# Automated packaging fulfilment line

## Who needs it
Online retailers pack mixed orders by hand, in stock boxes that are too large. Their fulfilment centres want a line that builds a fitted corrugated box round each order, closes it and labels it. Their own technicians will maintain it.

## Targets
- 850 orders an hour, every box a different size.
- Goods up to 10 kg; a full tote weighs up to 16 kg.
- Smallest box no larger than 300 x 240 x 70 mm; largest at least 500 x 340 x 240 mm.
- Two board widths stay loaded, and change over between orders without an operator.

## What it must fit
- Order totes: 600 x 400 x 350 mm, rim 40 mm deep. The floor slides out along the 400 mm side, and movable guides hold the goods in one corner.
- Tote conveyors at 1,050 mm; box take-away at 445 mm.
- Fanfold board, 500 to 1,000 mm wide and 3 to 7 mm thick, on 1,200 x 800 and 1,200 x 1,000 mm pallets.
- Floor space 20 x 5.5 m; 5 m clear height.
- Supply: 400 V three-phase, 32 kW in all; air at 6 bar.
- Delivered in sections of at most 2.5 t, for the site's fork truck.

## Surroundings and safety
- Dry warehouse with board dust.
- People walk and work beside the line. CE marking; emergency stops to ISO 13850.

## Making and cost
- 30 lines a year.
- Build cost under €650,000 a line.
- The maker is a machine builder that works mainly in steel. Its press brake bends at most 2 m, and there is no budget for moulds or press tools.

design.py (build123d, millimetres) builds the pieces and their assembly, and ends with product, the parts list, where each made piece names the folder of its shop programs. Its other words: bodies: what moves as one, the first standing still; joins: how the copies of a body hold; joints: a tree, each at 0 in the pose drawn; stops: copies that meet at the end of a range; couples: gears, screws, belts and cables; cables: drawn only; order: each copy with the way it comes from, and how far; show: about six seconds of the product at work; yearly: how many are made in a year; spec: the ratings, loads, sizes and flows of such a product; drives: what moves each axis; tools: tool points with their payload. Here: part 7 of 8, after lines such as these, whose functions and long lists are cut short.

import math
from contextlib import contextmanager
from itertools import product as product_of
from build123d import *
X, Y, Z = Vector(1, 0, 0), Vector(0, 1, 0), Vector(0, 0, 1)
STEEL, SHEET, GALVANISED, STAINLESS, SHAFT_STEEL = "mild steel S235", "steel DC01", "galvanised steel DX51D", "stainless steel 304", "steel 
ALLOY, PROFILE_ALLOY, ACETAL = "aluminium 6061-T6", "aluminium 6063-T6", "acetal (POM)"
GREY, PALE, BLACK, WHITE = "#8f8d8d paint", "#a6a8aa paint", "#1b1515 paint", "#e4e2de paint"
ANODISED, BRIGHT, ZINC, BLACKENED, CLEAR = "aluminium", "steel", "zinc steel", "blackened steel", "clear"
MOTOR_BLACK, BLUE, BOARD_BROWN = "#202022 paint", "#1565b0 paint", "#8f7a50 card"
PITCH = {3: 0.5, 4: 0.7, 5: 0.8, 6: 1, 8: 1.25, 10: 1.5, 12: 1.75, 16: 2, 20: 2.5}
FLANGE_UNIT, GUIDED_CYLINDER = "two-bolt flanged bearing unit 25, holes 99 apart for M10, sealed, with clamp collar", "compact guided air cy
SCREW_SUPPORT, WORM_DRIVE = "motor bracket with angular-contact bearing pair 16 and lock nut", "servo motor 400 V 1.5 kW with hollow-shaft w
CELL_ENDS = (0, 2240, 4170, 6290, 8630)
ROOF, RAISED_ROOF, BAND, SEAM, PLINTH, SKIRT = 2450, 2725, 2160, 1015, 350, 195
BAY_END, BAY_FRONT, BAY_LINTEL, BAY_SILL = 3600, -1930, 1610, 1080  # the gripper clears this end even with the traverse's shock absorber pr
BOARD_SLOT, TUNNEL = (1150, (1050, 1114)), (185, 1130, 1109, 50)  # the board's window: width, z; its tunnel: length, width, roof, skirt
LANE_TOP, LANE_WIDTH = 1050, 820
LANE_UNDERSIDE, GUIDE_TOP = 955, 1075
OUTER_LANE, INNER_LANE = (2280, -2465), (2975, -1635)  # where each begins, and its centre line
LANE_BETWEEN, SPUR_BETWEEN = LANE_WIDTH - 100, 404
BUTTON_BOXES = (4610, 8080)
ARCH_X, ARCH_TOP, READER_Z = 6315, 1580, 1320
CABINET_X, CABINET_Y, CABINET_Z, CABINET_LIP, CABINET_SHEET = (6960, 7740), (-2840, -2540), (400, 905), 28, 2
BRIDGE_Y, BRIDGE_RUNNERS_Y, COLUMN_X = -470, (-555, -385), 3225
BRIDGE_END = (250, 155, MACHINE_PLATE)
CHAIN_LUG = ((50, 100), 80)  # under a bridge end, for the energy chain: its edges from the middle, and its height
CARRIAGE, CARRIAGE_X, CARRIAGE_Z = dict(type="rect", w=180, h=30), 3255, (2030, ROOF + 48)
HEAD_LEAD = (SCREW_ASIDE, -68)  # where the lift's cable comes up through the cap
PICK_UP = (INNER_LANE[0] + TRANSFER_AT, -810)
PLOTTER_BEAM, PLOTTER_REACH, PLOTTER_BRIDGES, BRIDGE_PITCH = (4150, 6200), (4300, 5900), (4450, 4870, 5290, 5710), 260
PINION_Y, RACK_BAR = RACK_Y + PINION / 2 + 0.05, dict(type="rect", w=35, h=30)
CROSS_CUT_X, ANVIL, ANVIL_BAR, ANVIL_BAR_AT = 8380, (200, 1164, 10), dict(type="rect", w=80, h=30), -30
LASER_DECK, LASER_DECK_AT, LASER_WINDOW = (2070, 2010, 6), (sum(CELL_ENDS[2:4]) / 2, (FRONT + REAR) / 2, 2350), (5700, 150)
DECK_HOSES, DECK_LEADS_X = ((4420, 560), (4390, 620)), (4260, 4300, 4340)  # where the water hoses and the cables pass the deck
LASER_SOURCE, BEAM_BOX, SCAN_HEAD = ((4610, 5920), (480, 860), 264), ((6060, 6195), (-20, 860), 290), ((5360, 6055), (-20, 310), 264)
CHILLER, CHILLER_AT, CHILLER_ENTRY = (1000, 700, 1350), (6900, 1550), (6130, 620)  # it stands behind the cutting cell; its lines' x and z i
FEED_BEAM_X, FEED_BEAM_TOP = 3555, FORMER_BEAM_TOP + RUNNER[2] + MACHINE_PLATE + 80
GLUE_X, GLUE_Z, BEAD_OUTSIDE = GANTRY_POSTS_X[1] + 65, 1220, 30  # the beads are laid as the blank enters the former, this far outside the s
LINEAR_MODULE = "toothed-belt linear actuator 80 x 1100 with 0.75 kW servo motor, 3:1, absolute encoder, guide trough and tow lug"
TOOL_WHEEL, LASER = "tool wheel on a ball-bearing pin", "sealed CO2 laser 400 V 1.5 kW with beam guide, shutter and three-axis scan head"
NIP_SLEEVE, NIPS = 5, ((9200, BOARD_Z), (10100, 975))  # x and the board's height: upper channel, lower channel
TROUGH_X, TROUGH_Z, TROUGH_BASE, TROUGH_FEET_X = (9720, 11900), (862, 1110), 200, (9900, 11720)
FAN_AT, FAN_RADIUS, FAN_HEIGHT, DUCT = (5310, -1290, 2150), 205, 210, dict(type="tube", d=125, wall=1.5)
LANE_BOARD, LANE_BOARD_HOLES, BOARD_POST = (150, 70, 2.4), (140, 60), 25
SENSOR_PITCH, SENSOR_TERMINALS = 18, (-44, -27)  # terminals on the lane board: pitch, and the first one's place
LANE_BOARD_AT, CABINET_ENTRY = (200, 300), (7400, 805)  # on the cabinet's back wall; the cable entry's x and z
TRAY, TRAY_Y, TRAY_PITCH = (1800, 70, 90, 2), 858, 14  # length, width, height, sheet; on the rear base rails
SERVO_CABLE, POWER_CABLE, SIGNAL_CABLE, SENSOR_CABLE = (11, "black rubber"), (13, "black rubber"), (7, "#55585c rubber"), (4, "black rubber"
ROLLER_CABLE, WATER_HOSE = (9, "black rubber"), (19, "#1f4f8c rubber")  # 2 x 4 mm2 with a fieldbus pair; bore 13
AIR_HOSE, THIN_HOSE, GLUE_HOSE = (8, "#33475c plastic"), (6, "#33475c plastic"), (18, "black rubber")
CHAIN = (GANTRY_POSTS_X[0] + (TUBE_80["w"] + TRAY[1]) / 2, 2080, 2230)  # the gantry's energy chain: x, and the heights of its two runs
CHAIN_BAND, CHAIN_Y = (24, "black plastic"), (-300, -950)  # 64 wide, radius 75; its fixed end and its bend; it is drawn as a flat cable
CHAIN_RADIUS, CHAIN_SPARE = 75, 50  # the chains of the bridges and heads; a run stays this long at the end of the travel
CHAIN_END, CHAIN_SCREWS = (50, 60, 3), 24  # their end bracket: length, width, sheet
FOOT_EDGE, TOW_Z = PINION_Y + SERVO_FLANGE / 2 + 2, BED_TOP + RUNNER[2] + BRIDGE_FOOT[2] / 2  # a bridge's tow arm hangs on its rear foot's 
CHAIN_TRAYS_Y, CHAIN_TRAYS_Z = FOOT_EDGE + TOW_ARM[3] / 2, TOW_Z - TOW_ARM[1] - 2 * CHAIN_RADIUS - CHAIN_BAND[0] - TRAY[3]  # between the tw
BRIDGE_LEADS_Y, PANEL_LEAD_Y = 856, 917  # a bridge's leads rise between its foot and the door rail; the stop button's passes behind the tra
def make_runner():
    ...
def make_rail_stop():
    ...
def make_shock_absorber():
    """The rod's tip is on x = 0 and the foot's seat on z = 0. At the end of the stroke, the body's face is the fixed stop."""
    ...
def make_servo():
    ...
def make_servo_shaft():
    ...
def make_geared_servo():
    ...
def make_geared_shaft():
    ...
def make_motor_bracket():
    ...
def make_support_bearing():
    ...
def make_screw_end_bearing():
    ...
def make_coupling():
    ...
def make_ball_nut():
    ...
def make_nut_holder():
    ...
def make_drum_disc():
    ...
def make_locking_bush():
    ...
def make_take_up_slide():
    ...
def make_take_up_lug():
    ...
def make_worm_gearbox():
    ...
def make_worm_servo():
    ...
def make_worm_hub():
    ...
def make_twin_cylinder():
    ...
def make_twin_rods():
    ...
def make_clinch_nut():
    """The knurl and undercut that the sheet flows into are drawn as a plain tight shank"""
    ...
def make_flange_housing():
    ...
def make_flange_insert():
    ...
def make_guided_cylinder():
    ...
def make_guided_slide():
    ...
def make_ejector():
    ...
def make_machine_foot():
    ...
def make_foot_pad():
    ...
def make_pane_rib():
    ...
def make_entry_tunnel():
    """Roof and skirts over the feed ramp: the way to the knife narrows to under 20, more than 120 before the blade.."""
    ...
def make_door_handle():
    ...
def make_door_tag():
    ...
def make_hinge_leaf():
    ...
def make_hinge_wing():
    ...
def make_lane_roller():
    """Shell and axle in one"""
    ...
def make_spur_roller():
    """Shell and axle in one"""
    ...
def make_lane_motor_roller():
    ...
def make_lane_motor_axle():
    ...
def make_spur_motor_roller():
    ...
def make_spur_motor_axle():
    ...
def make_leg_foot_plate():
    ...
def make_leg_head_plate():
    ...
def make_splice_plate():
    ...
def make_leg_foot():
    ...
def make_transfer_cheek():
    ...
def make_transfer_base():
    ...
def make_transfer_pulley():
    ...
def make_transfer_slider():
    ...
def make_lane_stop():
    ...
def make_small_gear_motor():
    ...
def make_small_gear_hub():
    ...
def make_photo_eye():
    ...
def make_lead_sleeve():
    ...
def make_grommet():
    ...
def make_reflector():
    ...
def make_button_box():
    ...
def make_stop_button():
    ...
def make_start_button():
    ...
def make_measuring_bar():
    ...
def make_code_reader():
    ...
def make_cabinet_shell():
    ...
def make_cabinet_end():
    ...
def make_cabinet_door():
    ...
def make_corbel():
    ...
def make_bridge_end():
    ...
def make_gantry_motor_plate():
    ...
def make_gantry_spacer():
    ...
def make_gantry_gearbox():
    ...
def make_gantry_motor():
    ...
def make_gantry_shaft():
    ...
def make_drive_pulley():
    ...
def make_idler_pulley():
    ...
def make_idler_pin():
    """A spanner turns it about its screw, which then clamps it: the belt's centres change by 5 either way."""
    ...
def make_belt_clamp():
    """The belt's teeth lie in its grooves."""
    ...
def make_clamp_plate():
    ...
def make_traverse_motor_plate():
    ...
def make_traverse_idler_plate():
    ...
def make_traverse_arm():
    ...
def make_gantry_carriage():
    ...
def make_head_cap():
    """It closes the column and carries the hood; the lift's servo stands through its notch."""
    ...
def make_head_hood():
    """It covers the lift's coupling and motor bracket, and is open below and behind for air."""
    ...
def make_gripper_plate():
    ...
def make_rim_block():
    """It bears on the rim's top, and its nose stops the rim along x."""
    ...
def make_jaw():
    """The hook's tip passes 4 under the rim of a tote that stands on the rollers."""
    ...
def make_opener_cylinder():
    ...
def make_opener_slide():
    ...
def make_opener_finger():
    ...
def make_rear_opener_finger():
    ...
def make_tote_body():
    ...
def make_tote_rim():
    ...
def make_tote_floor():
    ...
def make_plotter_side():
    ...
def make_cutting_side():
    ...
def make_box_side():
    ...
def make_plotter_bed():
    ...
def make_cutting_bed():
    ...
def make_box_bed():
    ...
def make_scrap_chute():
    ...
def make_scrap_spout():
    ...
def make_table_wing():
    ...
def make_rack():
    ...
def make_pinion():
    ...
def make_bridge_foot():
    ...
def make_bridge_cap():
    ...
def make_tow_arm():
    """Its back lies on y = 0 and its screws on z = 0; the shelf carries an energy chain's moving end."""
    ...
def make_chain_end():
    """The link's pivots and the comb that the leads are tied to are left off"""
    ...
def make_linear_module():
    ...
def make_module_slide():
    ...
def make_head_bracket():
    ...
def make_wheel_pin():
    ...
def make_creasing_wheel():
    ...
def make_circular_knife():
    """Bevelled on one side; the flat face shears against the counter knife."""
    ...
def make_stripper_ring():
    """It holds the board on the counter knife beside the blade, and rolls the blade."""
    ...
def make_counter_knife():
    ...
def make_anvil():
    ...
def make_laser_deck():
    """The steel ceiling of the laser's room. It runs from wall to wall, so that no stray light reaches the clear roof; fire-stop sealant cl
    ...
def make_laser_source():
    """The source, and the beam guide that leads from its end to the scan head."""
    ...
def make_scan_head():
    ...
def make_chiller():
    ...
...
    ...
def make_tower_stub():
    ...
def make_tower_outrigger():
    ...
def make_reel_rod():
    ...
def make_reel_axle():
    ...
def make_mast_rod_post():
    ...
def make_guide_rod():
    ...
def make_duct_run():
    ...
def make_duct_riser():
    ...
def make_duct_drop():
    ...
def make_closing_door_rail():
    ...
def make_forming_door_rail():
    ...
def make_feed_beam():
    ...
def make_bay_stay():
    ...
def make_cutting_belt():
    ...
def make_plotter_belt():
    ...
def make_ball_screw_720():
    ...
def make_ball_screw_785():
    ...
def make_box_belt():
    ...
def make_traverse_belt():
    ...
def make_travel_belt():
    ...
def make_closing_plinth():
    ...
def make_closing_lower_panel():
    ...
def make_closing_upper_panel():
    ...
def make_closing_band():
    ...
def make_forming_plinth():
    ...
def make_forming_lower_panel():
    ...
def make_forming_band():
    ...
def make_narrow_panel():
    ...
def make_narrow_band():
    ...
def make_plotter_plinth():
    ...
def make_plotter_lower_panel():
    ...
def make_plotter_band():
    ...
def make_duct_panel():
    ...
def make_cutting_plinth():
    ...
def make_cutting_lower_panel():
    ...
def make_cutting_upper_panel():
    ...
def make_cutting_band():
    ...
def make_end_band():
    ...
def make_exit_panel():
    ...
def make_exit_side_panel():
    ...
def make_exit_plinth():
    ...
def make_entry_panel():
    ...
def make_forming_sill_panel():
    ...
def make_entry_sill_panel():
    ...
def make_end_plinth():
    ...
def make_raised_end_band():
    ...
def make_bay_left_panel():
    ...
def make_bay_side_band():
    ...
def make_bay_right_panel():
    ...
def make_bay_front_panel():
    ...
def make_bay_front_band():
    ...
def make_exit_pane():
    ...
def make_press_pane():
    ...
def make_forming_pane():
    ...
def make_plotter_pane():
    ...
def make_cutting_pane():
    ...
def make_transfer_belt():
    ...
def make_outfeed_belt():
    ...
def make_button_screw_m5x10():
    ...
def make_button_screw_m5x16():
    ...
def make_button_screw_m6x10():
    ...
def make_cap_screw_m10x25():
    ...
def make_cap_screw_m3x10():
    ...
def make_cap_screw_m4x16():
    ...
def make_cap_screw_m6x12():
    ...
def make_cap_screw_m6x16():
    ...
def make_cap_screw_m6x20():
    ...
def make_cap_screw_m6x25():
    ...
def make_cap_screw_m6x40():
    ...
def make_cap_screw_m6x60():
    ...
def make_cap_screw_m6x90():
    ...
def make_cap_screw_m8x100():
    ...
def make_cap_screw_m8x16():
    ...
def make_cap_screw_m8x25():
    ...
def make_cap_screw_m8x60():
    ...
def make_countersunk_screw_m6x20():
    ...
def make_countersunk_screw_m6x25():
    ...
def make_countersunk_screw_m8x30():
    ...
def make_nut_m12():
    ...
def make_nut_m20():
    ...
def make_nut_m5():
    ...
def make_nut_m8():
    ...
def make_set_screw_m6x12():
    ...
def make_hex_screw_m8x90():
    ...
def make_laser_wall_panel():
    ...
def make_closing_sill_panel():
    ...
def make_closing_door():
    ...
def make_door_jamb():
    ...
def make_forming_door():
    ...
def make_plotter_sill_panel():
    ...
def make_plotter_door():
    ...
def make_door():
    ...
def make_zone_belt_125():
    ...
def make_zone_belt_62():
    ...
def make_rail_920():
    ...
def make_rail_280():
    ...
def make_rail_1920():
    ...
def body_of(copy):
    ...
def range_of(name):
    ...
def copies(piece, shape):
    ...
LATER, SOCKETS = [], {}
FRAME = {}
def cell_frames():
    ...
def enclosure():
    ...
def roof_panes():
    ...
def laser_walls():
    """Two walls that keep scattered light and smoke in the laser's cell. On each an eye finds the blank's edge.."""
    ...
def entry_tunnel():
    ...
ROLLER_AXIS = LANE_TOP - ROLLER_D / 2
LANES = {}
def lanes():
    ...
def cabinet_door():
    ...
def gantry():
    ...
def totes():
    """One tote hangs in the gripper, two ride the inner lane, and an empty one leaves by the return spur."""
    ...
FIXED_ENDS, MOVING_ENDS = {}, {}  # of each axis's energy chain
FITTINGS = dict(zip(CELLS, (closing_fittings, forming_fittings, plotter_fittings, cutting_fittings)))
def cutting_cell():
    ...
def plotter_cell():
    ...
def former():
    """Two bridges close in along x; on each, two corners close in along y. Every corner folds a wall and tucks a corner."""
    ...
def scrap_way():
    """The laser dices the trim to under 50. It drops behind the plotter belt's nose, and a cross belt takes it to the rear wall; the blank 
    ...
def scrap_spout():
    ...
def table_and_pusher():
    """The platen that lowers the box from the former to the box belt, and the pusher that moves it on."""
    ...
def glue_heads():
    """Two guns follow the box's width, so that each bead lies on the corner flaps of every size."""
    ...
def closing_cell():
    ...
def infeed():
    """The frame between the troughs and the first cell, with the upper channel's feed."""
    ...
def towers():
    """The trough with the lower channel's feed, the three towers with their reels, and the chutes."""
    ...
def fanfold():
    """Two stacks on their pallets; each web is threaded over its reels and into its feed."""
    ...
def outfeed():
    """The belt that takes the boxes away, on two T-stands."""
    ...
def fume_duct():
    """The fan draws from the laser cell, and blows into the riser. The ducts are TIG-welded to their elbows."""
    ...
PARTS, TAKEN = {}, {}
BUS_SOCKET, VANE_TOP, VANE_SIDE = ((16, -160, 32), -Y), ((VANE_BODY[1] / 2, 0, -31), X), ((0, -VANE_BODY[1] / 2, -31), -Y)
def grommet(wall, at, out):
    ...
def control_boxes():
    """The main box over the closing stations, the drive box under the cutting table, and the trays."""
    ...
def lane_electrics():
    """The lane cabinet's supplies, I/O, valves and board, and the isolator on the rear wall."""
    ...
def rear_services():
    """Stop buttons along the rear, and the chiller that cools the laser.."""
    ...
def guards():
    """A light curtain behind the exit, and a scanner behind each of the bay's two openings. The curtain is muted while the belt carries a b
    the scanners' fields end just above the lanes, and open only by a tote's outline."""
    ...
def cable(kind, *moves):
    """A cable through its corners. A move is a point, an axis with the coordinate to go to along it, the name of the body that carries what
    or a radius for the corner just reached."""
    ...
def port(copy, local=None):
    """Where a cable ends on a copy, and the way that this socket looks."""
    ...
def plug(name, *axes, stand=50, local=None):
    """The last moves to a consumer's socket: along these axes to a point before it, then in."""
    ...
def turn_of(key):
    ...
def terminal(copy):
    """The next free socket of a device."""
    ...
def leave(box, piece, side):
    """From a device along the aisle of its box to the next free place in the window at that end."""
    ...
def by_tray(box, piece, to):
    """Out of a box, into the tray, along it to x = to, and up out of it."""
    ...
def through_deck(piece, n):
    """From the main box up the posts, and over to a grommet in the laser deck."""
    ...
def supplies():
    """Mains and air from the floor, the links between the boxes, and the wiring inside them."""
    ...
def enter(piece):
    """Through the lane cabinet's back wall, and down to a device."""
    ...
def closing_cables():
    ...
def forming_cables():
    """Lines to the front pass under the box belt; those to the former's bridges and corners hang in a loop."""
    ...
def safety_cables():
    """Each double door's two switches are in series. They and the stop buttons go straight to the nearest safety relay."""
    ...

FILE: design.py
def guard_cables():
    """The curtain's receiver and the first scanner go to the main box's safety relay; the sender and the second scanner hang on them."""
    receiver, first = (port(SOCKETS[key])[0] for key in (("curtain", True), ("scanner", False)))
    cable(SIGNAL_CABLE, *leave("main", "Safety relay", -1), *plug(("curtain", True), Z, Y))
    cable(SENSOR_CABLE, receiver + Z * 20, (X, receiver.X + 50), (Z, SEAM + 100), *plug(("curtain", False), Y, Z))
    cable(SIGNAL_CABLE, *leave("main", "Safety relay", 1), (Z, CHAIN[2] + 28), (Y, 660), (X, first.X), (Y, -1700), (Z, 1850), *plug(("scanner", False), X, Y, Z, stand=80))
    cable(SIGNAL_CABLE, first + Z * 20, (X, first.X + 50), (Z, 1800), (Y, BAY_FRONT + 25), (X, BAY_END - 200), *plug(("scanner", True), Y, X, Z, stand=40))


def glue_slide_cable():
    cable(SERVO_CABLE, *by_tray("drive", "Servo drive", FEED_BEAM_X), (Z, GLUE_Z + 280), *plug("glue width", Y, X))


def laser_cooling():
    """Flow and return between the chiller and the laser, and the chiller's supply, whose cable brings back its flow switch."""
    (x, z), face = CHILLER_ENTRY, CHILLER_AT[0] - CHILLER[0] / 2
    for n, (deck_x, deck_y) in enumerate(DECK_HOSES):
        cable(WATER_HOSE, Vector(face, CHILLER_AT[1] - 150 + 60 * n, z), (X, x - 60 * n), (Y, 800), (Z, 2250 - 30 * n), (X, deck_x),
              (Y, deck_y), (Z, LASER_DECK_AT[2] + 100), (X, LASER_SOURCE[0][0]))
    cable(POWER_CABLE, *by_tray("main", "Circuit breakers", x - 120), (Y, 780), (Z, z), (Y, CHILLER_AT[1] + 100), (X, face))


def axle_end(motor, between):
    """The last moves inside a frame's tube to a motor roller's axle."""
    at, out = port(motor, ((0, 0, between + 10), Z))
    return [at + out * 27, at]


def to_axle(start, motor, between):
    """From a hole in a frame's tube at start, along its inside to a motor roller's drive card."""
    return [Vector(start.X, start.Y, ROLLER_AXIS - 25), *axle_end(motor, between)]


def daisy_chain(motors, between):
    for a, b in zip(motors, motors[1:]):
        cable(ROLLER_CABLE, *axle_end(a, between)[::-1], *axle_end(b, between))


def gantry_cables():
    """Five lines go through an energy chain to the bridge, four of them through a loop to the carriage, and on to the column."""
    (x, low, high), (lead, _) = CHAIN, port(FRAME["head cap"], ((*HEAD_LEAD, 0), Z))
    cable(SERVO_CABLE, *leave("main", "Servo drive", 1), (Z, 2200), (Y, 620), (X, 2900), *plug("gantry travel", Y, X))
    for n, name in enumerate(("gantry traverse", "gantry lift", "front jaw", "rear jaw", "floor opener")):
        kind, piece, aside = (SERVO_CABLE, "Servo drive", 12 * n) if n < 2 else (AIR_HOSE, "Valve terminal", 12 * n)
        start = leave("main", piece, 1)
        lane = x + aside - 24
        travel = [*start, Vector(start[-1][1] + 80, 600, low + 60), (X, lane), Vector(lane, 400, low), (Y, CHAIN_Y[1]), "gantry travel", (Z, high)]
        traverse = [*travel, (Y, BRIDGE_Y - aside + 20), (X, 3290), "gantry traverse", (Z, 2122 - aside), (X, CARRIAGE_X - CARRIAGE["w"] / 2 - 12), (Y, aside - 790), (Z, 1800), "gantry lift"]
        ends = {"gantry traverse": [*travel, *plug(name, Y)],
                "gantry lift": [*traverse, Vector(lead.X, lead.Y, 1800), (Z, 2640), *plug(name, X, Y, Z, stand=45)],
                "floor opener": [*traverse, (Z, 1560), *plug(name, Y, X, Z)]}
        cable(kind, *ends.get(name) or [*traverse, (Z, 1560), (X, PICK_UP[0]), (Y, PICK_UP[1] + (-130 if n == 2 else 0)), *plug(name, Z)])
    lug, _ = port("Bridge end-1", ((sum(CHAIN_LUG[0]) / 2, 0, BRIDGE_END[2]), Z))
    cable(CHAIN_BAND, Vector(x, CHAIN_Y[0], low), (Y, CHAIN_Y[1]), "gantry travel", (Z, high), (Y, lug.Y))
    at, out = port(SOCKETS["floor opener"])
    cable(AIR_HOSE, "gantry lift", at, at + out * 30, *plug(("floor opener", 2), Y))


def in_chain(name, aside=Vector()):
    """The moves through an axis's energy chain: from its fixed end round the bend, which rolls half as far as the axis moves, to its moving end."""
    (start, way), (end, _), (low, high) = port(FIXED_ENDS[name]), port(MOVING_ENDS[name]), range_of(name)
    bend, mouth = (start + end).dot(way) / 2 + (high - low) / 4 + CHAIN_SPARE + CHAIN_RADIUS, way * (CHAIN_END[0] / 2) + aside
    return [body_of(FIXED_ENDS[name]), start + mouth, (way, bend), CHAIN_RADIUS, name, (Z, end.Z), CHAIN_RADIUS, end + mouth]


def to_bridge(name, piece, n):
    """A bridge's nth line: up between the two trays, through its chain, and up behind its foot."""
    (start, way), (end, _) = port(FIXED_ENDS[name]), port(MOVING_ENDS[name])
    aside = Y * (math.copysign(TRAY_PITCH, start.Y - CHAIN_TRAYS_Y) * (n - 1))
    first, last = start.X - way.X * (190 + 20 * n), end.X - way.X * 100 + TRAY_PITCH * (n - 1)
    return [*by_tray("drive", piece, first), Vector(first, CHAIN_TRAYS_Y, CHAIN_TRAYS_Z - 100), (Z, start.Z + 105), CHAIN_RADIUS, start - way * 80 + aside,
            *in_chain(name, aside), (X, last), Vector(last, BRIDGE_LEADS_Y, TOW_Z - 35), (Z, TOW_Z + 75)]


def head_hose(name, x):
    """From a bridge's rear end along its module, and through the head's chain to the cylinder."""
    (start, _), (end, _) = port(FIXED_ENDS[name]), port(SOCKETS[f"{name} lift"])
    return [Vector(x + 50, BRIDGE_LEADS_Y, start.Z), (Y, 580), start + Y * 450, *in_chain(name), (Y, 55), (X, end.X), end + Z * 70, end]


def cutting_cables():
    """An energy chain takes two servo cables and an air line to each plotter bridge, and another takes the air line on to each head.
    These lines are chain-rated, sheathed in polyurethane, and tied at both end brackets and along the bridge."""
    for k, x in enumerate(PLOTTER_BRIDGES):
        bridge, head = f"bridge {k + 1}", f"head {k + 1}"
        at, _ = port(SOCKETS[bridge])
        cable(SERVO_CABLE, *to_bridge(bridge, "Servo drive", 0), Vector(at.X - 50, BRIDGE_LEADS_Y, at.Z), *plug(bridge, Y))
        cable(SERVO_CABLE, *to_bridge(bridge, "Servo drive", 1), Vector(x, BRIDGE_LEADS_Y, 1330), Vector(x, PINION_Y, 1600), *plug(head, Y))
        cable(AIR_HOSE, *to_bridge(bridge, "Valve terminal", 2), *head_hose(head, x))
    for name in FIXED_ENDS:  # a chain's links are drawn as a flat cable
        cable(CHAIN_BAND, *in_chain(name))
    cable(SERVO_CABLE, *by_tray("drive", "Servo drive", CELL_ENDS[2] + 40), (Z, 685), *plug("plotter belt", Y, X))
    cable(SERVO_CABLE, *leave("drive", "Servo drive", -1), (Z, 660), (Y, 450), *plug("cutting belt", X, Y))
    cable(SERVO_CABLE, *leave("drive", "Servo drive", 1), (Y, 880), (X, CROSS_CUT_X), (Z, 1600), *plug("cross cut", Y))
    cable(AIR_HOSE, *leave("drive", "Valve terminal", 1), (Y, BRIDGE_LEADS_Y), (X, CROSS_CUT_X + 50), *head_hose("cross cut", CROSS_CUT_X))
    for name in ("upper feed", "lower feed"):
        cable(SERVO_CABLE, *leave("drive", "Servo drive", 1), (Z, 120), (Y, -500), *plug(name, X)[:1], (Z, 400), *plug(name, Y))
    for name, way in (("blank arrives", [(Y, 800), (X, CELL_ENDS[3] + 110), (Z, 1280)]),
                      ("web at the knife", [(Y, 800), (X, CELL_ENDS[4] - 80), (Z, TUNNEL[2] + 190), (Y, 0), (X, CELL_ENDS[4] + 50), (Z, TUNNEL[2] + 155)]),
                      ("web at the upper feed", [(Z, 120), (Y, 660), (X, NIPS[0][0] - 200), (Z, 1260)]),
                      ("web at the lower feed", [(Z, 120), (Y, 690), (X, TROUGH_X[0] - 30), (Z, 1050)])):
        cable(SENSOR_CABLE, *leave("drive", "Remote I O", 1), *way, *plug(name, Y, X))
    cable(POWER_CABLE, *through_deck("Contactor", 1), *plug("Laser source-1", Z, Y))
    cable(SIGNAL_CABLE, *through_deck("Controller", 2), (Z, LASER_DECK_AT[2] + 100), (Y, 700), port("Laser source-1", ((0, 220, 94), -X))[0])
    cable(SIGNAL_CABLE, *through_deck("Circuit breakers", 0), (Z, LASER_DECK_AT[2] + 50), (Y, -900), (Z, FAN_AT[2] + 440), *plug("fume fan", X, Y))
    x, z = SCAN_HEAD[0][0] + 150, LASER_DECK_AT[2] + 100
    cable(SIGNAL_CABLE, Vector(x, LASER_SOURCE[1][0], z), (Y, SCAN_HEAD[1][1]))


def lane_cables():
    """Leads run inside the lanes' frames, and leave them near the cabinet."""
    x, z = CABINET_ENTRY
    under, side = LANE_UNDERSIDE - 30, LANE_WIDTH / 2 - 25

    def home(piece):
        n = turn_of("cabinet entry")
        return [(Y, CABINET_Y[1] + 70), (X, x - 24 + 12 * (n % 5)), (Z, z - 24 + 12 * (n // 5 if n < 10 else n // 5 + 1)), *(enter(piece) if piece else [(Y, CABINET_Y[1] - 60)])]

    for title, (x0, y), count in (("Inner", INNER_LANE, 0), ("Outer", OUTER_LANE, 1)):
        heads = LANES["Head", "motors"]
        motors = (heads[count * len(heads) // 2:][:len(heads) // 2] + LANES[f"{title} tail", "motors"])[::-1]
        daisy_chain(motors, LANE_BETWEEN)
        for eye in LANES["Inner", "eyes"] * (title == "Inner"):
            upstream = next((motor for motor in motors[::-1] if axle_end(motor, LANE_BETWEEN)[0].X > eye.X + 60), motors[0])
            cable(SENSOR_CABLE, eye, *to_axle(eye, upstream, LANE_BETWEEN))
        at, out = port(motors[0], ((0, 0, LANE_BETWEEN + 10), Z))
        grommet(LANES[title, "frames", True][1], (x + 200, y + side, LANE_UNDERSIDE), -Z)
        for kind, piece, aside in ((ROLLER_CABLE, "Supply 24 V", -3), (SENSOR_CABLE, "Remote I O", 5)):
            cable(kind, at, at + out * 27, Vector(x + 290, at.Y + 27, 990), Vector(x + 200 + aside, y + side, 990), (Z, under), *home(piece))
        name = f"{title.lower()} transfer"
        for kind, piece, target, local, below in ((SIGNAL_CABLE, "Supply 48 V", name, None, 740), (SENSOR_CABLE, "Remote I O", name, BUS_SOCKET, 730),
                                                  (AIR_HOSE, "Valve terminal", f"{name} lift", None, 670)):
            end = port(SOCKETS[target], local)[0]
            cable(kind, body_of(SOCKETS[target]), end, (Z, below), "frame", (X, x0 + 900), (Z, under), (Y, y + 150 + (kind == AIR_HOSE) * 12), (X, x - 200), *home(piece))
        for feeding, fed in zip(SOCKETS[f"{name} lift", "all"], SOCKETS[f"{name} lift", "all"][1:]):
            first, second = port(feeding, ((25, 25, 0), -Z))[0], port(fed)[0]
            cable(AIR_HOSE, first, (Z, first.Z - 36), Vector(second.X, second.Y, first.Z - 36), second)
    y, exit_x = INNER_LANE[1] - side, x - 100
    for k, eye in enumerate(LANES["Outer", "eyes"]):
        end = port(PARTS["lane board"], ((SENSOR_TERMINALS[0] + 5 + k * SENSOR_PITCH, SENSOR_TERMINALS[1] - 5, LANE_BOARD[2] + 4), -Y))[0]
        toward = math.copysign(60, exit_x - eye.X)
        cable(SENSOR_CABLE, eye, (Z, 1000), Vector(eye.X + toward, y - 13, 975 + 5 * k), (X, exit_x - toward), Vector(exit_x, y, 985), (Z, under),
              *home(None), (Z, end.Z - 50), (X, end.X), (Y, end.Y), end)
    grommet(LANES["Inner", "frames", True][0], (exit_x, y, LANE_UNDERSIDE), -Z)
    for local, piece in ((((-60, SENSOR_TERMINALS[1] - 5, 6), -Y), "Supply 24 V"), (((55, 22, 10), Z), "Remote I O")):
        at, out = port(PARTS["lane board"], local)
        end = terminal(PARTS["lane", piece][0])
        cable(SENSOR_CABLE, at, at + out * 40, Vector(end.X, end.Y + 70, end.Z + 90), (Z, end.Z), end)
    y, exit_x = OUTER_LANE[1] - side, CABINET_X[0] - 110
    grommet(LANES["Outer", "frames", True][0], (exit_x, y, LANE_UNDERSIDE), -Z)
    for at in BUTTON_BOXES:
        cable(SENSOR_CABLE, Vector(at, y - 25, 983), (Y, y), (X, exit_x), (Z, under), *home("Safety relay"))
    cable(SENSOR_CABLE, port(SOCKETS["tote at the stop"])[0], (X, INNER_LANE[0] + 20), (Z, 640), (X, INNER_LANE[0] + 900), (Z, under), (Y, INNER_LANE[1] + 174), (X, x - 200), *home("Remote I O"))
    reader, bar_end = port("Code reader-1"), port("Measuring bar-1", ((-25, 280, 35), -X))[0]
    cable(SENSOR_CABLE, reader[0], reader[0] + reader[1] * 20, (Z, bar_end.Z), (Y, bar_end.Y), bar_end)
    cable(SENSOR_CABLE, port("Measuring bar-1")[0], (X, ARCH_X + 45), (Y, INNER_LANE[1] + side + 35), (Z, under), (X, x + 100), *home("Remote I O"))


cell_frames()
control_boxes()
cutting_cell()
scrap_way()
plotter_cell()
glue_heads()
table_and_pusher()
former()
closing_cell()
gantry()
guards()
laser_walls()
enclosure()
scrap_spout()
lanes()
lane_electrics()
cabinet_door()
outfeed()
infeed()
entry_tunnel()
rear_services()
towers()
totes()
roof_panes()
fume_duct()
fanfold()
supplies()
closing_cables()
forming_cables()
gantry_cables()
cutting_cables()
laser_cooling()
safety_cables()
lane_cables()
guard_cables()
glue_slide_cable()


if __name__ == "__main__":
    assembly = Compound(children=[
        *copies("Closing base rail", make_closing_base_rail()),  # Closing base rail
        *copies("Base bearer", make_base_bearer()),  # Base bearer
        *copies("Foot pad", make_foot_pad()),  # Foot pad
        *copies("Post", make_post()),  # Post
        *copies("Closing roof rail", make_closing_roof_rail()),  # Closing roof rail
        *copies("Roof cross", make_roof_cross()),  # Roof cross
        *copies("Closing roof bar", make_closing_roof_bar()),  # Closing roof bar
        *copies("Sleeper", make_sleeper()),  # Sleeper
        *copies("Closing post", make_closing_post()),  # Closing post
        *copies("Label seat", make_label_seat()),  # Label seat
        *copies("Press arm", make_press_arm()),  # Press arm
        *copies("Press seat", make_press_seat()),  # Press seat
        *copies("Melter beam", make_melter_beam()),  # Melter beam
        *copies("Nut M20", make_nut_m20()),  # Nut M20
        *copies("Machine foot", make_machine_foot()),  # Machine foot
        *copies("Forming base rail", make_forming_base_rail()),  # Forming base rail
        *copies("Bay post", make_bay_post()),  # Bay post
        *copies("Short roof rail", make_short_roof_rail()),  # Short roof rail
        *copies("Bay roof rail", make_bay_roof_rail()),  # Bay roof rail
        *copies("Bay front rail", make_bay_front_rail()),  # Bay front rail
        *copies("Forming roof bar", make_forming_roof_bar()),  # Forming roof bar
        *copies("Gantry post", make_gantry_post()),  # Gantry post
        *copies("Corbel", make_corbel()),  # Corbel
        *copies("Spur bearer", make_spur_bearer()),  # Spur bearer
        *copies("Bay post tie", make_bay_post_tie()),  # Bay post tie
        *copies("Former post", make_former_post()),  # Former post
        *copies("Plotter base rail", make_plotter_base_rail()),  # Plotter base rail
        *copies("Tall post", make_tall_post()),  # Tall post
        *copies("Plotter roof rail", make_plotter_roof_rail()),  # Plotter roof rail
        *copies("Bed post", make_bed_post()),  # Bed post
        *copies("Bed cross", make_bed_cross()),  # Bed cross
        *copies("Bed beam", make_bed_beam()),  # Bed beam
        *copies("Rack beam", make_rack_beam()),  # Rack beam
        *copies("Laser beam", make_laser_beam()),  # Laser beam
        *copies("Laser deck", make_laser_deck()),  # Laser deck
        *copies("Cutting base rail", make_cutting_base_rail()),  # Cutting base rail
        *copies("Cutting roof rail", make_cutting_roof_rail()),  # Cutting roof rail
        *copies("Door rail", make_door_rail()),  # Door rail
        *copies("Table wing", make_table_wing()),  # Table wing
        *copies("Cross cut post", make_cross_cut_post()),  # Cross cut post
        *copies("Anvil bar", make_anvil_bar()),  # Anvil bar
        *copies("Bridge foot", make_bridge_foot()),  # Bridge foot
        *copies("Short post", make_short_post()),  # Short post
        *copies("Bridge cap", make_bridge_cap()),  # Bridge cap
        *copies("Nut M12", make_nut_m12()),  # Nut M12
        *copies("Control box shell", make_control_box_shell()),  # Control box shell
        *copies("Control box end", make_control_box_end()),  # Control box end
        *copies("Clinch nut", make_clinch_nut()),  # Clinch nut
        *copies("Cable entry", make_cable_entry()),  # Cable entry
        *copies("Cap screw M4x16", make_cap_screw_m4x16()),  # Cap screw M4x16
        *copies("Box fan", make_box_fan()),  # Box fan
        *copies("Nut M5", make_nut_m5()),  # Nut M5
        *copies("Contactor", make_contactor()),  # Contactor
        *copies("Safety relay", make_safety_relay()),  # Safety relay
        *copies("Supply 24 V", make_supply_24_v()),  # Supply 24 V
        *copies("Circuit breakers", make_circuit_breakers()),  # Circuit breakers
        *copies("Controller", make_controller()),  # Controller
        *copies("Remote I O", make_remote_i_o()),  # Remote I O
        *copies("Supply 48 V", make_supply_48_v()),  # Supply 48 V
        *copies("Servo drive", make_servo_drive()),  # Servo drive
        *copies("Valve terminal", make_valve_terminal()),  # Valve terminal
        *copies("Cap screw M6x12", make_cap_screw_m6x12()),  # Cap screw M6x12
        *copies("Control box lid", make_control_box_lid()),  # Control box lid
        *copies("Button screw M5x10", make_button_screw_m5x10()),  # Button screw M5x10
        *copies("Cable tray", make_cable_tray()),  # Cable tray
        *copies("Door switch", make_door_switch()),  # Door switch
        *copies("Light curtain", make_light_curtain()),  # Light curtain
        *copies("Safety scanner", make_safety_scanner()),  # Safety scanner
        *copies("Cap screw M6x40", make_cap_screw_m6x40()),  # Cap screw M6x40
        *copies("Cutting side", make_cutting_side()),  # Cutting side
        *copies("Narrow conveyor tie", make_narrow_conveyor_tie()),  # Narrow conveyor tie
        *copies("Cutting bed", make_cutting_bed()),  # Cutting bed
        *copies("Take-up lug", make_take_up_lug()),  # Take-up lug
        *copies("Narrow drum shaft", make_narrow_drum_shaft()),  # Narrow drum shaft
        *copies("Narrow drum tube", make_narrow_drum_tube()),  # Narrow drum tube
        *copies("Drum disc", make_drum_disc()),  # Drum disc
        *copies("Flange housing", make_flange_housing()),  # Flange housing
        *copies("Flange insert", make_flange_insert()),  # Flange insert
        *copies("Cap screw M10x25", make_cap_screw_m10x25()),  # Cap screw M10x25
        *copies("Take-up slide", make_take_up_slide()),  # Take-up slide
        *copies("Cap screw M8x25", make_cap_screw_m8x25()),  # Cap screw M8x25
        *copies("Nut M8", make_nut_m8()),  # Nut M8
        *copies("Worm gearbox", make_worm_gearbox()),  # Worm gearbox
        *copies("Worm hub", make_worm_hub()),  # Worm hub
        *copies("Worm servo", make_worm_servo()),  # Worm servo
        *copies("Cutting belt", make_cutting_belt()),  # Cutting belt
        *copies("Cap screw M6x16", make_cap_screw_m6x16()),  # Cap screw M6x16
        *copies("Anvil", make_anvil()),  # Anvil
        *copies("Countersunk screw M6x20", make_countersunk_screw_m6x20()),  # Countersunk screw M6x20
        *copies("Linear module", make_linear_module()),  # Linear module
        *copies("Module slide", make_module_slide()),  # Module slide
        *copies("Guided cylinder", make_guided_cylinder()),  # Guided cylinder
        *copies("Guided slide", make_guided_slide()),  # Guided slide
        *copies("Cap screw M6x60", make_cap_screw_m6x60()),  # Cap screw M6x60
        *copies("Head bracket", make_head_bracket()),  # Head bracket
        *copies("Wheel pin", make_wheel_pin()),  # Wheel pin
        *copies("Circular knife", make_circular_knife()),  # Circular knife
        *copies("Cap screw M8x16", make_cap_screw_m8x16()),  # Cap screw M8x16
        *copies("Board blank", make_board_blank()),  # Board blank
        *copies("Plotter side", make_plotter_side()),  # Plotter side
        *copies("Wide conveyor tie", make_wide_conveyor_tie()),  # Wide conveyor tie
        *copies("Plotter bed", make_plotter_bed()),  # Plotter bed
        *copies("Wide drum shaft", make_wide_drum_shaft()),  # Wide drum shaft
        *copies("Trough drum shaft", make_trough_drum_shaft()),  # Trough drum shaft
        *copies("Wide drum tube", make_wide_drum_tube()),  # Wide drum tube
        *copies("Plotter belt", make_plotter_belt()),  # Plotter belt
        *copies("Runner", make_runner()),  # Runner
        *copies("Cap screw M6x25", make_cap_screw_m6x25()),  # Cap screw M6x25
        *copies("Rail stop", make_rail_stop()),  # Rail stop
        *copies("Rack", make_rack()),  # Rack
        *copies("Cap screw M6x20", make_cap_screw_m6x20()),  # Cap screw M6x20
        *copies("Geared servo", make_geared_servo()),  # Geared servo
        *copies("Geared shaft", make_geared_shaft()),  # Geared shaft
        *copies("Pinion", make_pinion()),  # Pinion
        *copies("Creasing wheel", make_creasing_wheel()),  # Creasing wheel
        *copies("Laser source", make_laser_source()),  # Laser source
        *copies("Scan head", make_scan_head()),  # Scan head
        *copies("Tow arm", make_tow_arm()),  # Tow arm
        *copies("Glue head", make_glue_head()),  # Glue head
        *copies("Lid plough", make_lid_plough()),  # Lid plough
        *copies("Button screw M6x10", make_button_screw_m6x10()),  # Button screw M6x10
        *copies("Motor bracket", make_motor_bracket()),  # Motor bracket
        *copies("Support bearing", make_support_bearing()),  # Support bearing
        *copies("Coupling", make_coupling()),  # Coupling
        *copies("Servo", make_servo()),  # Servo
        *copies("Servo shaft", make_servo_shaft()),  # Servo shaft
        *copies("Ball screw 720", make_ball_screw_720()),  # Ball screw 720
        *copies("Ball nut", make_ball_nut()),  # Ball nut
        *copies("Nut holder", make_nut_holder()),  # Nut holder
        *copies("Screw end bearing", make_screw_end_bearing()),  # Screw end bearing

        *copies("Table arm", make_table_arm()),  # Table arm
        *copies("Platen", make_platen()),  # Platen
        *copies("Countersunk screw M6x25", make_countersunk_screw_m6x25()),  # Countersunk screw M6x25
        *copies("Twin cylinder", make_twin_cylinder()),  # Twin cylinder
        *copies("Twin rods", make_twin_rods()),  # Twin rods
        *copies("Pusher plate", make_pusher_plate()),  # Pusher plate
        *copies("Former beam", make_former_beam()),  # Former beam
        *copies("Bridge shoe", make_bridge_shoe()),  # Bridge shoe
        *copies("Countersunk screw M8x30", make_countersunk_screw_m8x30()),  # Countersunk screw M8x30
        *copies("Former bridge", make_former_bridge()),  # Former bridge
        *copies("Ball screw 785", make_ball_screw_785()),  # Ball screw 785
        *copies("Corner plate", make_corner_plate()),  # Corner plate
        *copies("Gun carriage", make_gun_carriage()),  # Gun carriage
        *copies("Actuator riser", make_actuator_riser()),  # Actuator riser
        *copies("Vane actuator", make_vane_actuator()),  # Vane actuator
        *copies("Vane output", make_vane_output()),  # Vane output
        *copies("Cap screw M6x90", make_cap_screw_m6x90()),  # Cap screw M6x90
        *copies("Folder", make_folder()),  # Folder
        *copies("Wheel bracket", make_wheel_bracket()),  # Wheel bracket
        *copies("Run-in blade", make_run_in_blade()),  # Run-in blade
        *copies("Feed wheel axle", make_feed_wheel_axle()),  # Feed wheel axle
        *copies("Feed wheel", make_feed_wheel()),  # Feed wheel
        *copies("Box side", make_box_side()),  # Box side
        *copies("Box bed", make_box_bed()),  # Box bed
        *copies("Box belt", make_box_belt()),  # Box belt
        *copies("Cleat", make_cleat()),  # Cleat
        *copies("Press plate", make_press_plate()),  # Press plate
        *copies("Label pad", make_label_pad()),  # Label pad
        *copies("Labeller", make_labeller()),  # Labeller
        *copies("Label reel", make_label_reel()),  # Label reel
        *copies("Glue melter", make_glue_melter()),  # Glue melter
        *copies("Finished box", make_finished_box()),  # Finished box
        *copies("Gantry beam", make_gantry_beam()),  # Gantry beam
        *copies("Gantry cross beam", make_gantry_cross_beam()),  # Gantry cross beam
        *copies("Gantry motor plate", make_gantry_motor_plate()),  # Gantry motor plate
        *copies("Gantry gearbox", make_gantry_gearbox()),  # Gantry gearbox
        *copies("Gantry shaft", make_gantry_shaft()),  # Gantry shaft
        *copies("Gantry motor", make_gantry_motor()),  # Gantry motor
        *copies("Drive pulley", make_drive_pulley()),  # Drive pulley
        *copies("Gantry spacer", make_gantry_spacer()),  # Gantry spacer
        *copies("Idler pin", make_idler_pin()),  # Idler pin
        *copies("Idler pulley", make_idler_pulley()),  # Idler pulley
        *copies("Gantry bridge", make_gantry_bridge()),  # Gantry bridge
        *copies("Bridge end", make_bridge_end()),  # Bridge end
        *copies("Belt clamp", make_belt_clamp()),  # Belt clamp
        *copies("Traverse motor plate", make_traverse_motor_plate()),  # Traverse motor plate
        *copies("Traverse idler plate", make_traverse_idler_plate()),  # Traverse idler plate
        *copies("Gantry carriage", make_gantry_carriage()),  # Gantry carriage
        *copies("Head cap", make_head_cap()),  # Head cap
        *copies("Head hood", make_head_hood()),  # Head hood
        *copies("Traverse arm", make_traverse_arm()),  # Traverse arm
        *copies("Gantry column", make_gantry_column()),  # Gantry column
        *copies("Gripper plate", make_gripper_plate()),  # Gripper plate
        *copies("Opener cylinder", make_opener_cylinder()),  # Opener cylinder
        *copies("Opener slide", make_opener_slide()),  # Opener slide
        *copies("Traverse belt", make_traverse_belt()),  # Traverse belt
        *copies("Travel belt", make_travel_belt()),  # Travel belt
        *copies("Closing plinth", make_closing_plinth()),  # Closing plinth
        *copies("Closing lower panel", make_closing_lower_panel()),  # Closing lower panel
        *copies("Closing upper panel", make_closing_upper_panel()),  # Closing upper panel
        *copies("Closing band", make_closing_band()),  # Closing band
        *copies("Forming plinth", make_forming_plinth()),  # Forming plinth
        *copies("Forming lower panel", make_forming_lower_panel()),  # Forming lower panel
        *copies("Forming band", make_forming_band()),  # Forming band
        *copies("Narrow panel", make_narrow_panel()),  # Narrow panel
        *copies("Narrow band", make_narrow_band()),  # Narrow band
        *copies("Plotter plinth", make_plotter_plinth()),  # Plotter plinth
        *copies("Plotter lower panel", make_plotter_lower_panel()),  # Plotter lower panel
        *copies("Plotter band", make_plotter_band()),  # Plotter band
        *copies("Duct panel", make_duct_panel()),  # Duct panel
        *copies("Cutting plinth", make_cutting_plinth()),  # Cutting plinth
        *copies("Cutting lower panel", make_cutting_lower_panel()),  # Cutting lower panel
        *copies("Cutting upper panel", make_cutting_upper_panel()),  # Cutting upper panel
        *copies("Cutting band", make_cutting_band()),  # Cutting band
        *copies("Door jamb", make_door_jamb()),  # Door jamb
        *copies("Door", make_door()),  # Door
        *copies("Hinge leaf", make_hinge_leaf()),  # Hinge leaf
        *copies("Hinge wing", make_hinge_wing()),  # Hinge wing
        *copies("Door tag", make_door_tag()),  # Door tag
        *copies("Door handle", make_door_handle()),  # Door handle
        *copies("End band", make_end_band()),  # End band
        *copies("Exit panel", make_exit_panel()),  # Exit panel
        *copies("Exit side panel", make_exit_side_panel()),  # Exit side panel
        *copies("Exit plinth", make_exit_plinth()),  # Exit plinth
        *copies("Entry panel", make_entry_panel()),  # Entry panel
        *copies("Entry sill panel", make_entry_sill_panel()),  # Entry sill panel
        *copies("End plinth", make_end_plinth()),  # End plinth
        *copies("Raised end band", make_raised_end_band()),  # Raised end band
        *copies("Bay left panel", make_bay_left_panel()),  # Bay left panel
        *copies("Bay side band", make_bay_side_band()),  # Bay side band
        *copies("Bay right panel", make_bay_right_panel()),  # Bay right panel
        *copies("Bay front panel", make_bay_front_panel()),  # Bay front panel
        *copies("Bay front band", make_bay_front_band()),  # Bay front band
        *copies("Exit pane", make_exit_pane()),  # Exit pane
        *copies("Button screw M5x16", make_button_screw_m5x16()),  # Button screw M5x16
        *copies("Press pane", make_press_pane()),  # Press pane
        *copies("Forming pane", make_forming_pane()),  # Forming pane
        *copies("Plotter pane", make_plotter_pane()),  # Plotter pane
        *copies("Cutting pane", make_cutting_pane()),  # Cutting pane
        *copies("Lane leg", make_lane_leg()),  # Lane leg
        *copies("Leg foot plate", make_leg_foot_plate()),  # Leg foot plate
        *copies("Leg foot", make_leg_foot()),  # Leg foot
        *copies("Leg head plate", make_leg_head_plate()),  # Leg head plate
        *copies("Leg tie", make_leg_tie()),  # Leg tie
        *copies("Cap screw M8x100", make_cap_screw_m8x100()),  # Cap screw M8x100
        *copies("Head far frame", make_head_far_frame()),  # Head far frame
        *copies("Lane roller", make_lane_roller()),  # Lane roller
        *copies("Lane motor axle", make_lane_motor_axle()),  # Lane motor axle
        *copies("Lane motor roller", make_lane_motor_roller()),  # Lane motor roller
        *copies("Head near frame", make_head_near_frame()),  # Head near frame
        *copies("Head guide", make_head_guide()),  # Head guide
        *copies("Gate guide", make_gate_guide()),  # Gate guide
        *copies("Inner tail far frame", make_inner_tail_far_frame()),  # Inner tail far frame
        *copies("Inner tail near frame", make_inner_tail_near_frame()),  # Inner tail near frame
        *copies("Inner tail guide", make_inner_tail_guide()),  # Inner tail guide
        *copies("Splice plate", make_splice_plate()),  # Splice plate
        *copies("Transfer beam", make_transfer_beam()),  # Transfer beam
        *copies("Transfer base", make_transfer_base()),  # Transfer base
        *copies("Transfer cheek", make_transfer_cheek()),  # Transfer cheek
        *copies("Transfer shaft", make_transfer_shaft()),  # Transfer shaft
        *copies("Transfer pulley", make_transfer_pulley()),  # Transfer pulley
        *copies("Set screw M6x12", make_set_screw_m6x12()),  # Set screw M6x12
        *copies("Small gear motor", make_small_gear_motor()),  # Small gear motor
        *copies("Small gear hub", make_small_gear_hub()),  # Small gear hub
        *copies("Transfer belt", make_transfer_belt()),  # Transfer belt
        *copies("Outer tail far frame", make_outer_tail_far_frame()),  # Outer tail far frame
        *copies("Outer tail near frame", make_outer_tail_near_frame()),  # Outer tail near frame
        *copies("Outer tail guide", make_outer_tail_guide()),  # Outer tail guide
        *copies("Return spur frame", make_return_spur_frame()),  # Return spur frame
        *copies("Spur roller", make_spur_roller()),  # Spur roller
        *copies("Spur motor axle", make_spur_motor_axle()),  # Spur motor axle
        *copies("Spur motor roller", make_spur_motor_roller()),  # Spur motor roller
        *copies("Spur guide", make_spur_guide()),  # Spur guide
        *copies("Infeed spur frame", make_infeed_spur_frame()),  # Infeed spur frame
        *copies("Tote stop", make_tote_stop()),  # Tote stop
        *copies("Lane fascia", make_lane_fascia()),  # Lane fascia
        *copies("Lane end rail", make_lane_end_rail()),  # Lane end rail
        *copies("Lead sleeve", make_lead_sleeve()),  # Lead sleeve
        *copies("Photo-eye", make_photo_eye()),  # Photo-eye
        *copies("Reflector", make_reflector()),  # Reflector
        *copies("Button box", make_button_box()),  # Button box
        *copies("Stop button", make_stop_button()),  # Stop button
        *copies("Start button", make_start_button()),  # Start button
        *copies("Arch post", make_arch_post()),  # Arch post
        *copies("Arch lintel", make_arch_lintel()),  # Arch lintel
        *copies("Cap screw M8x60", make_cap_screw_m8x60()),  # Cap screw M8x60
        *copies("Measuring bar", make_measuring_bar()),  # Measuring bar
        *copies("Code reader", make_code_reader()),  # Code reader
        *copies("Cabinet rail", make_cabinet_rail()),  # Cabinet rail
        *copies("Cabinet shell", make_cabinet_shell()),  # Cabinet shell
        *copies("Cabinet end", make_cabinet_end()),  # Cabinet end
        *copies("Board post", make_board_post()),  # Board post
        *copies("Cap screw M3x10", make_cap_screw_m3x10()),  # Cap screw M3x10
        *copies("Lane board", make_lane_board()),  # Lane board
        *copies("Grommet", make_grommet()),  # Grommet
        *copies("Main switch", make_main_switch()),  # Main switch
        *copies("Cabinet door", make_cabinet_door()),  # Cabinet door
        *copies("Outfeed sole", make_outfeed_sole()),  # Outfeed sole
        *copies("Outfeed leg", make_outfeed_leg()),  # Outfeed leg
        *copies("Outfeed head", make_outfeed_head()),  # Outfeed head
        *copies("Outfeed side", make_outfeed_side()),  # Outfeed side
        *copies("Outfeed conveyor tie", make_outfeed_conveyor_tie()),  # Outfeed conveyor tie
        *copies("Outfeed bed", make_outfeed_bed()),  # Outfeed bed
        *copies("Outfeed drum shaft", make_outfeed_drum_shaft()),  # Outfeed drum shaft
        *copies("Outfeed drum tube", make_outfeed_drum_tube()),  # Outfeed drum tube
        *copies("Outfeed belt", make_outfeed_belt()),  # Outfeed belt
        *copies("Outfeed arm", make_outfeed_arm()),  # Outfeed arm
        *copies("Outfeed rail", make_outfeed_rail()),  # Outfeed rail
        *copies("Outfeed guide", make_outfeed_guide()),  # Outfeed guide
        *copies("Chain end", make_chain_end()),  # Chain end
        *copies("Infeed base rail", make_infeed_base_rail()),  # Infeed base rail
        *copies("Infeed base end", make_infeed_base_end()),  # Infeed base end
        *copies("Infeed post", make_infeed_post()),  # Infeed post
        *copies("Infeed rail", make_infeed_rail()),  # Infeed rail
        *copies("Tower cross", make_tower_cross()),  # Tower cross
        *copies("Infeed side", make_infeed_side()),  # Infeed side
        *copies("Trough bar", make_trough_bar()),  # Trough bar
        *copies("Chute bar", make_chute_bar()),  # Chute bar
        *copies("Feed floor", make_feed_floor()),  # Feed floor
        *copies("Trough deck", make_trough_deck()),  # Trough deck
        *copies("Nip sleeve", make_nip_sleeve()),  # Nip sleeve
        *copies("Nip slide", make_nip_slide()),  # Nip slide
        *copies("Trough base rail", make_trough_base_rail()),  # Trough base rail
        *copies("Trough base cross", make_trough_base_cross()),  # Trough base cross
        *copies("Tower 1 post", make_tower_1_post()),  # Tower 1 post
        *copies("Bearing pad", make_bearing_pad()),  # Bearing pad
        *copies("Guide arm", make_guide_arm()),  # Guide arm
        *copies("Trough side", make_trough_side()),  # Trough side
        *copies("Tower foot", make_tower_foot()),  # Tower foot
        *copies("Tower 2 post", make_tower_2_post()),  # Tower 2 post
        *copies("Tower 3 post", make_tower_3_post()),  # Tower 3 post
        *copies("Tower tie 1", make_tower_tie_1()),  # Tower tie 1
        *copies("Tower tie 2", make_tower_tie_2()),  # Tower tie 2
        *copies("Tower stub", make_tower_stub()),  # Tower stub
        *copies("Tower outrigger", make_tower_outrigger()),  # Tower outrigger
        *copies("Loop pan", make_loop_pan()),  # Loop pan
        *copies("Pan cheek", make_pan_cheek()),  # Pan cheek
        *copies("Upper chute", make_upper_chute()),  # Upper chute
        *copies("Lower chute", make_lower_chute()),  # Lower chute
        *copies("Chute cheek", make_chute_cheek()),  # Chute cheek
        *copies("Reel star", make_reel_star()),  # Reel star
        *copies("Reel rod", make_reel_rod()),  # Reel rod
        *copies("Reel axle", make_reel_axle()),  # Reel axle
        *copies("Reel hub", make_reel_hub()),  # Reel hub
        *copies("Mast rod post", make_mast_rod_post()),  # Mast rod post
        *copies("Guide rod", make_guide_rod()),  # Guide rod
        *copies("Guide disc", make_guide_disc()),  # Guide disc
        *copies("Hold-down arm", make_hold_down_arm()),  # Hold-down arm
        *copies("Guide wheel pin", make_guide_wheel_pin()),  # Guide wheel pin
        *copies("Clamp collar", make_clamp_collar()),  # Clamp collar
        *copies("Guide wheel", make_guide_wheel()),  # Guide wheel
        *copies("Hold-down block", make_hold_down_block()),  # Hold-down block
        *copies("Arm block", make_arm_block()),  # Arm block
        *copies("Side guide", make_side_guide()),  # Side guide
        *copies("Tote body", make_tote_body()),  # Tote body
        *copies("Tote rim", make_tote_rim()),  # Tote rim
        *copies("Tote floor", make_tote_floor()),  # Tote floor
        *copies("Jaw", make_jaw()),  # Jaw
        *copies("Opener finger", make_opener_finger()),  # Opener finger
        *copies("Fume fan", make_fume_fan()),  # Fume fan
        *copies("Duct run", make_duct_run()),  # Duct run
        *copies("Duct elbow", make_duct_elbow()),  # Duct elbow
        *copies("Duct riser", make_duct_riser()),  # Duct riser
        *copies("Duct drop", make_duct_drop()),  # Duct drop
        *copies("Narrow pallet", make_narrow_pallet()),  # Narrow pallet
        *copies("Narrow stack", make_narrow_stack()),  # Narrow stack
        *copies("Narrow web", make_narrow_web()),  # Narrow web
        *copies("Wide pallet", make_wide_pallet()),  # Wide pallet
        *copies("Wide stack", make_wide_stack()),  # Wide stack
        *copies("Wide web", make_wide_web()),  # Wide web
        *copies("Closing door rail", make_closing_door_rail()),  # Closing door rail
        *copies("Forming door rail", make_forming_door_rail()),  # Forming door rail
        *copies("Feed beam", make_feed_beam()),  # Feed beam
        *copies("Control box hatch", make_control_box_hatch()),  # Control box hatch
        *copies("Locking bush", make_locking_bush()),  # Locking bush
        *copies("Hex screw M8x90", make_hex_screw_m8x90()),  # Hex screw M8x90
        *copies("Counter knife", make_counter_knife()),  # Counter knife
        *copies("Stripper ring", make_stripper_ring()),  # Stripper ring
        *copies("Scrap chute", make_scrap_chute()),  # Scrap chute
        *copies("Suction head", make_suction_head()),  # Suction head
        *copies("Suction cup", make_suction_cup()),  # Suction cup
        *copies("Ejector", make_ejector()),  # Ejector
        *copies("End folder", make_end_folder()),  # End folder
        *copies("Tucker", make_tucker()),  # Tucker
        *copies("Lid folder", make_lid_folder()),  # Lid folder
        *copies("Lid carriage", make_lid_carriage()),  # Lid carriage
        *copies("Pad face", make_pad_face()),  # Pad face
        *copies("Rim block", make_rim_block()),  # Rim block
        *copies("Clamp plate", make_clamp_plate()),  # Clamp plate
        *copies("Laser wall panel", make_laser_wall_panel()),  # Laser wall panel
        *copies("Closing sill panel", make_closing_sill_panel()),  # Closing sill panel
        *copies("Closing door", make_closing_door()),  # Closing door
        *copies("Forming sill panel", make_forming_sill_panel()),  # Forming sill panel
        *copies("Forming door", make_forming_door()),  # Forming door
        *copies("Plotter sill panel", make_plotter_sill_panel()),  # Plotter sill panel
        *copies("Plotter door", make_plotter_door()),  # Plotter door
        *copies("Pane rib", make_pane_rib()),  # Pane rib
        *copies("Scrap spout", make_scrap_spout()),  # Scrap spout
        *copies("Zone belt 125", make_zone_belt_125()),  # Zone belt 125
        *copies("Zone belt 62", make_zone_belt_62()),  # Zone belt 62
        *copies("Transfer slider", make_transfer_slider()),  # Transfer slider
        *copies("Lane stop", make_lane_stop()),  # Lane stop
        *copies("Entry tunnel", make_entry_tunnel()),  # Entry tunnel
        *copies("Chiller", make_chiller()),  # Chiller
        *copies("Rear opener finger", make_rear_opener_finger()),  # Rear opener finger
        *copies("Bay stay", make_bay_stay()),  # Bay stay
        *copies("Rail 920", make_rail_920()),  # Rail 920
        *copies("Rail 280", make_rail_280()),  # Rail 280
        *copies("Rail 1920", make_rail_1920()),  # Rail 1920
        *copies("Shock absorber", make_shock_absorber()),  # Shock absorber
    ])

def made(folder, material, finish):
    return {"folder": folder, "material": material, "finish": finish}


def bought(words, finish, material, grams=None, **more):
    return {"bought": words, "finish": finish, "material": material, **({"grams": grams} if grams else {}), **more}


def male_thread(d, start, end):
    return [{"male": True, "d": d, "pitch": PITCH[d], "from": [0, 0, start], "to": [0, 0, end]}]


PIECES = {
    "Closing base rail": made("closing_base_rail", STEEL, GREY),
    "Base bearer": made("base_bearer", STEEL, GREY),
    "Foot pad": made("foot_pad", STEEL, GREY),
    "Post": made("post", STEEL, GREY),
    "Closing roof rail": made("closing_roof_rail", STEEL, PALE),
    "Roof cross": made("roof_cross", STEEL, PALE),
    "Closing roof bar": made("closing_roof_bar", STEEL, PALE),
    "Sleeper": made("sleeper", STEEL, GREY),
    "Closing post": made("closing_post", STEEL, GREY),
    "Label seat": made("label_seat", STEEL, GREY),
    "Press arm": made("press_arm", STEEL, GREY),
    "Press seat": made("press_seat", STEEL, GREY),
    "Melter beam": made("melter_beam", STEEL, GREY),
    "Nut M20": {"bought": "ISO4032 M20"},
    "Machine foot": bought("levelling foot M20 x 200, base 120", "black plastic", "steel", 1100, threads=male_thread(20, 230, 60)),
    "Forming base rail": made("forming_base_rail", STEEL, GREY),
    "Bay post": made("bay_post", STEEL, GREY),
    "Short roof rail": made("short_roof_rail", STEEL, PALE),
    "Bay roof rail": made("bay_roof_rail", STEEL, PALE),
    "Bay front rail": made("bay_front_rail", STEEL, PALE),
    "Forming roof bar": made("forming_roof_bar", STEEL, PALE),
    "Gantry post": made("gantry_post", STEEL, GREY),
    "Corbel": made("corbel", STEEL, GREY),
    "Spur bearer": made("spur_bearer", STEEL, GREY),
    "Bay post tie": made("bay_post_tie", STEEL, GREY),
    "Former post": made("former_post", STEEL, GREY),
    "Plotter base rail": made("plotter_base_rail", STEEL, GREY),
    "Tall post": made("tall_post", STEEL, GREY),
    "Plotter roof rail": made("plotter_roof_rail", STEEL, PALE),
    "Bed post": made("bed_post", STEEL, GREY),
    "Bed cross": made("bed_cross", STEEL, GREY),
    "Bed beam": made("bed_beam", PROFILE_ALLOY, ANODISED),
    "Rack beam": made("rack_beam", ALLOY, ANODISED),
    "Laser beam": made("laser_beam", STEEL, GREY),
    "Laser deck": made("laser_deck", STEEL, GREY),
    "Cutting base rail": made("cutting_base_rail", STEEL, GREY),
    "Cutting roof rail": made("cutting_roof_rail", STEEL, PALE),
    "Door rail": made("door_rail", STEEL, BLACK),
    "Table wing": made("table_wing", SHEET, WHITE),
    "Cross cut post": made("cross_cut_post", STEEL, GREY),
    "Anvil bar": made("anvil_bar", STEEL, GREY),
    "Bridge foot": made("bridge_foot", STEEL, GREY),
    "Short post": made("short_post", STEEL, GREY),
    "Bridge cap": made("bridge_cap", STEEL, GREY),
    "Nut M12": {"bought": "ISO4032 M12"},
    "Control box shell": made("control_box_shell", SHEET, PALE),
    "Control box end": made("control_box_end", SHEET, PALE),
    "Clinch nut": bought("self-clinching nut M5 for 2 mm sheet", ZINC, "steel"),
    "Cable entry": bought("cable entry frame with grommets and cord grips, 150 x 200", "black plastic", "PA6"),
    "Cap screw M4x16": {"bought": "ISO4762 M4x16", "finish": ZINC},
    "Box fan": bought("fan 120 x 25, 24 V 8 W, 170 m3/h, with finger guard", "black plastic", "PA6", 180),
    "Nut M5": {"bought": "ISO4032 M5"},
    "Contactor": bought("pair of safety contactors 400 V 50 A, coil 24 V", "#55585c plastic", "PA6", 1200),
    "Safety relay": bought("linkable two-channel safety relay 24 V with six input pairs and delayed contacts", "yellow plastic", "PA6", 400),
    "Supply 24 V": bought("power supply 400 V to 24 V 40 A, fused", ANODISED, "aluminium", 1500),
    "Circuit breakers": bought("row of circuit breakers 400 V, 6 to 32 A, with type B residual-current breaker and earth bar", "#d8d8d4 plastic", "PA6", 1100),
    "Controller": bought("motion controller with industrial PC 24 V 40 W", "#3a3d42 paint", "aluminium", 2800),
    "Remote I O": bought("fieldbus I/O block 24 V, 16 inputs, 16 outputs, four bus ports", "#d8d8d4 plastic", "PA6", 400),
    "Supply 48 V": bought("power supply 400 V to 48 V 20 A, fused", ANODISED, "aluminium", 1500),
    "Servo drive": bought("servo drive 400 V for three axes, 6 A rated and 18 A peak each, safe torque off, brake outputs", "#3a3d42 paint", "aluminium", 7500),
    "Valve terminal": bought("valve terminal 24 V, 6 bar, with filter, two regulators and dump valve", "#b8bcc0 plastic", "aluminium", 2400),
    "Cap screw M6x12": {"bought": "ISO4762 M6x12", "finish": ZINC},
    "Control box lid": made("control_box_lid", SHEET, PALE),
    "Button screw M5x10": {"bought": "ISO7380 M5x10", "finish": ZINC},
    "Cable tray": made("cable_tray", GALVANISED, ZINC),
    "Door switch": bought("coded safety switch 24 V with guard lock", "yellow plastic", "PA6", 250),
    "Light curtain": bought("safety light curtain 24 V, type 4, 500 high, 14 mm resolution, with muting: sender or receiver", MOTOR_BLACK, "aluminium", 650),
    "Safety scanner": bought("safety laser scanner 24 V, 275 degrees, 3 m, with switched fields", MOTOR_BLACK, "aluminium", 670),
    "Cap screw M6x40": {"bought": "ISO4762 M6x40", "finish": ZINC},
    "Cutting side": made("cutting_side", STEEL, GREY),
    "Narrow conveyor tie": made("narrow_conveyor_tie", STEEL, GREY),
    "Cutting bed": made("cutting_bed", STEEL, GREY),
    "Take-up lug": made("take_up_lug", STEEL, GREY),
    "Narrow drum shaft": made("narrow_drum_shaft", SHAFT_STEEL, BRIGHT),
    "Narrow drum tube": made("narrow_drum_tube", STEEL, BRIGHT),
    "Drum disc": made("drum_disc", STEEL, BRIGHT),
    "Flange housing": bought(FLANGE_UNIT, "#3c4044 paint", "cast iron", 450),
    "Flange insert": bought(FLANGE_UNIT, BRIGHT, "steel"),
    "Cap screw M10x25": {"bought": "ISO4762 M10x25", "finish": ZINC},
    "Take-up slide": made("take_up_slide", STEEL, GREY),
    "Cap screw M8x25": {"bought": "ISO4762 M8x25", "finish": ZINC},
    "Nut M8": {"bought": "ISO4032 M8"},
    "Worm gearbox": bought(WORM_DRIVE, BLUE, "aluminium", 4200),
    "Worm hub": bought(WORM_DRIVE, BRIGHT, "steel"),
    "Worm servo": bought(WORM_DRIVE, MOTOR_BLACK, "steel", 6200),
    "Cutting belt": bought("polyurethane conveyor belt 300 wide, closed by a hinge lacing", "#4f9a68 rubber", "polyurethane rubber"),
    "Cap screw M6x16": {"bought": "ISO4762 M6x16", "finish": ZINC},
    "Anvil": made("anvil", STEEL, ZINC),
    "Countersunk screw M6x20": {"bought": "ISO10642 M6x20", "finish": ZINC},
    "Linear module": bought(LINEAR_MODULE, ANODISED, "aluminium", 15500),
    "Module slide": bought(LINEAR_MODULE, ANODISED, "aluminium"),
    "Guided cylinder": bought(GUIDED_CYLINDER, ANODISED, "aluminium", 900),
    "Guided slide": bought(GUIDED_CYLINDER, BRIGHT, "steel"),
    "Cap screw M6x60": {"bought": "ISO4762 M6x60", "finish": ZINC},
    "Head bracket": made("head_bracket", STEEL, ZINC),
    "Wheel pin": bought(TOOL_WHEEL, BRIGHT, "steel"),
    "Circular knife": bought(TOOL_WHEEL, BRIGHT, "steel"),
    "Cap screw M8x16": {"bought": "ISO4762 M8x16", "finish": ZINC},
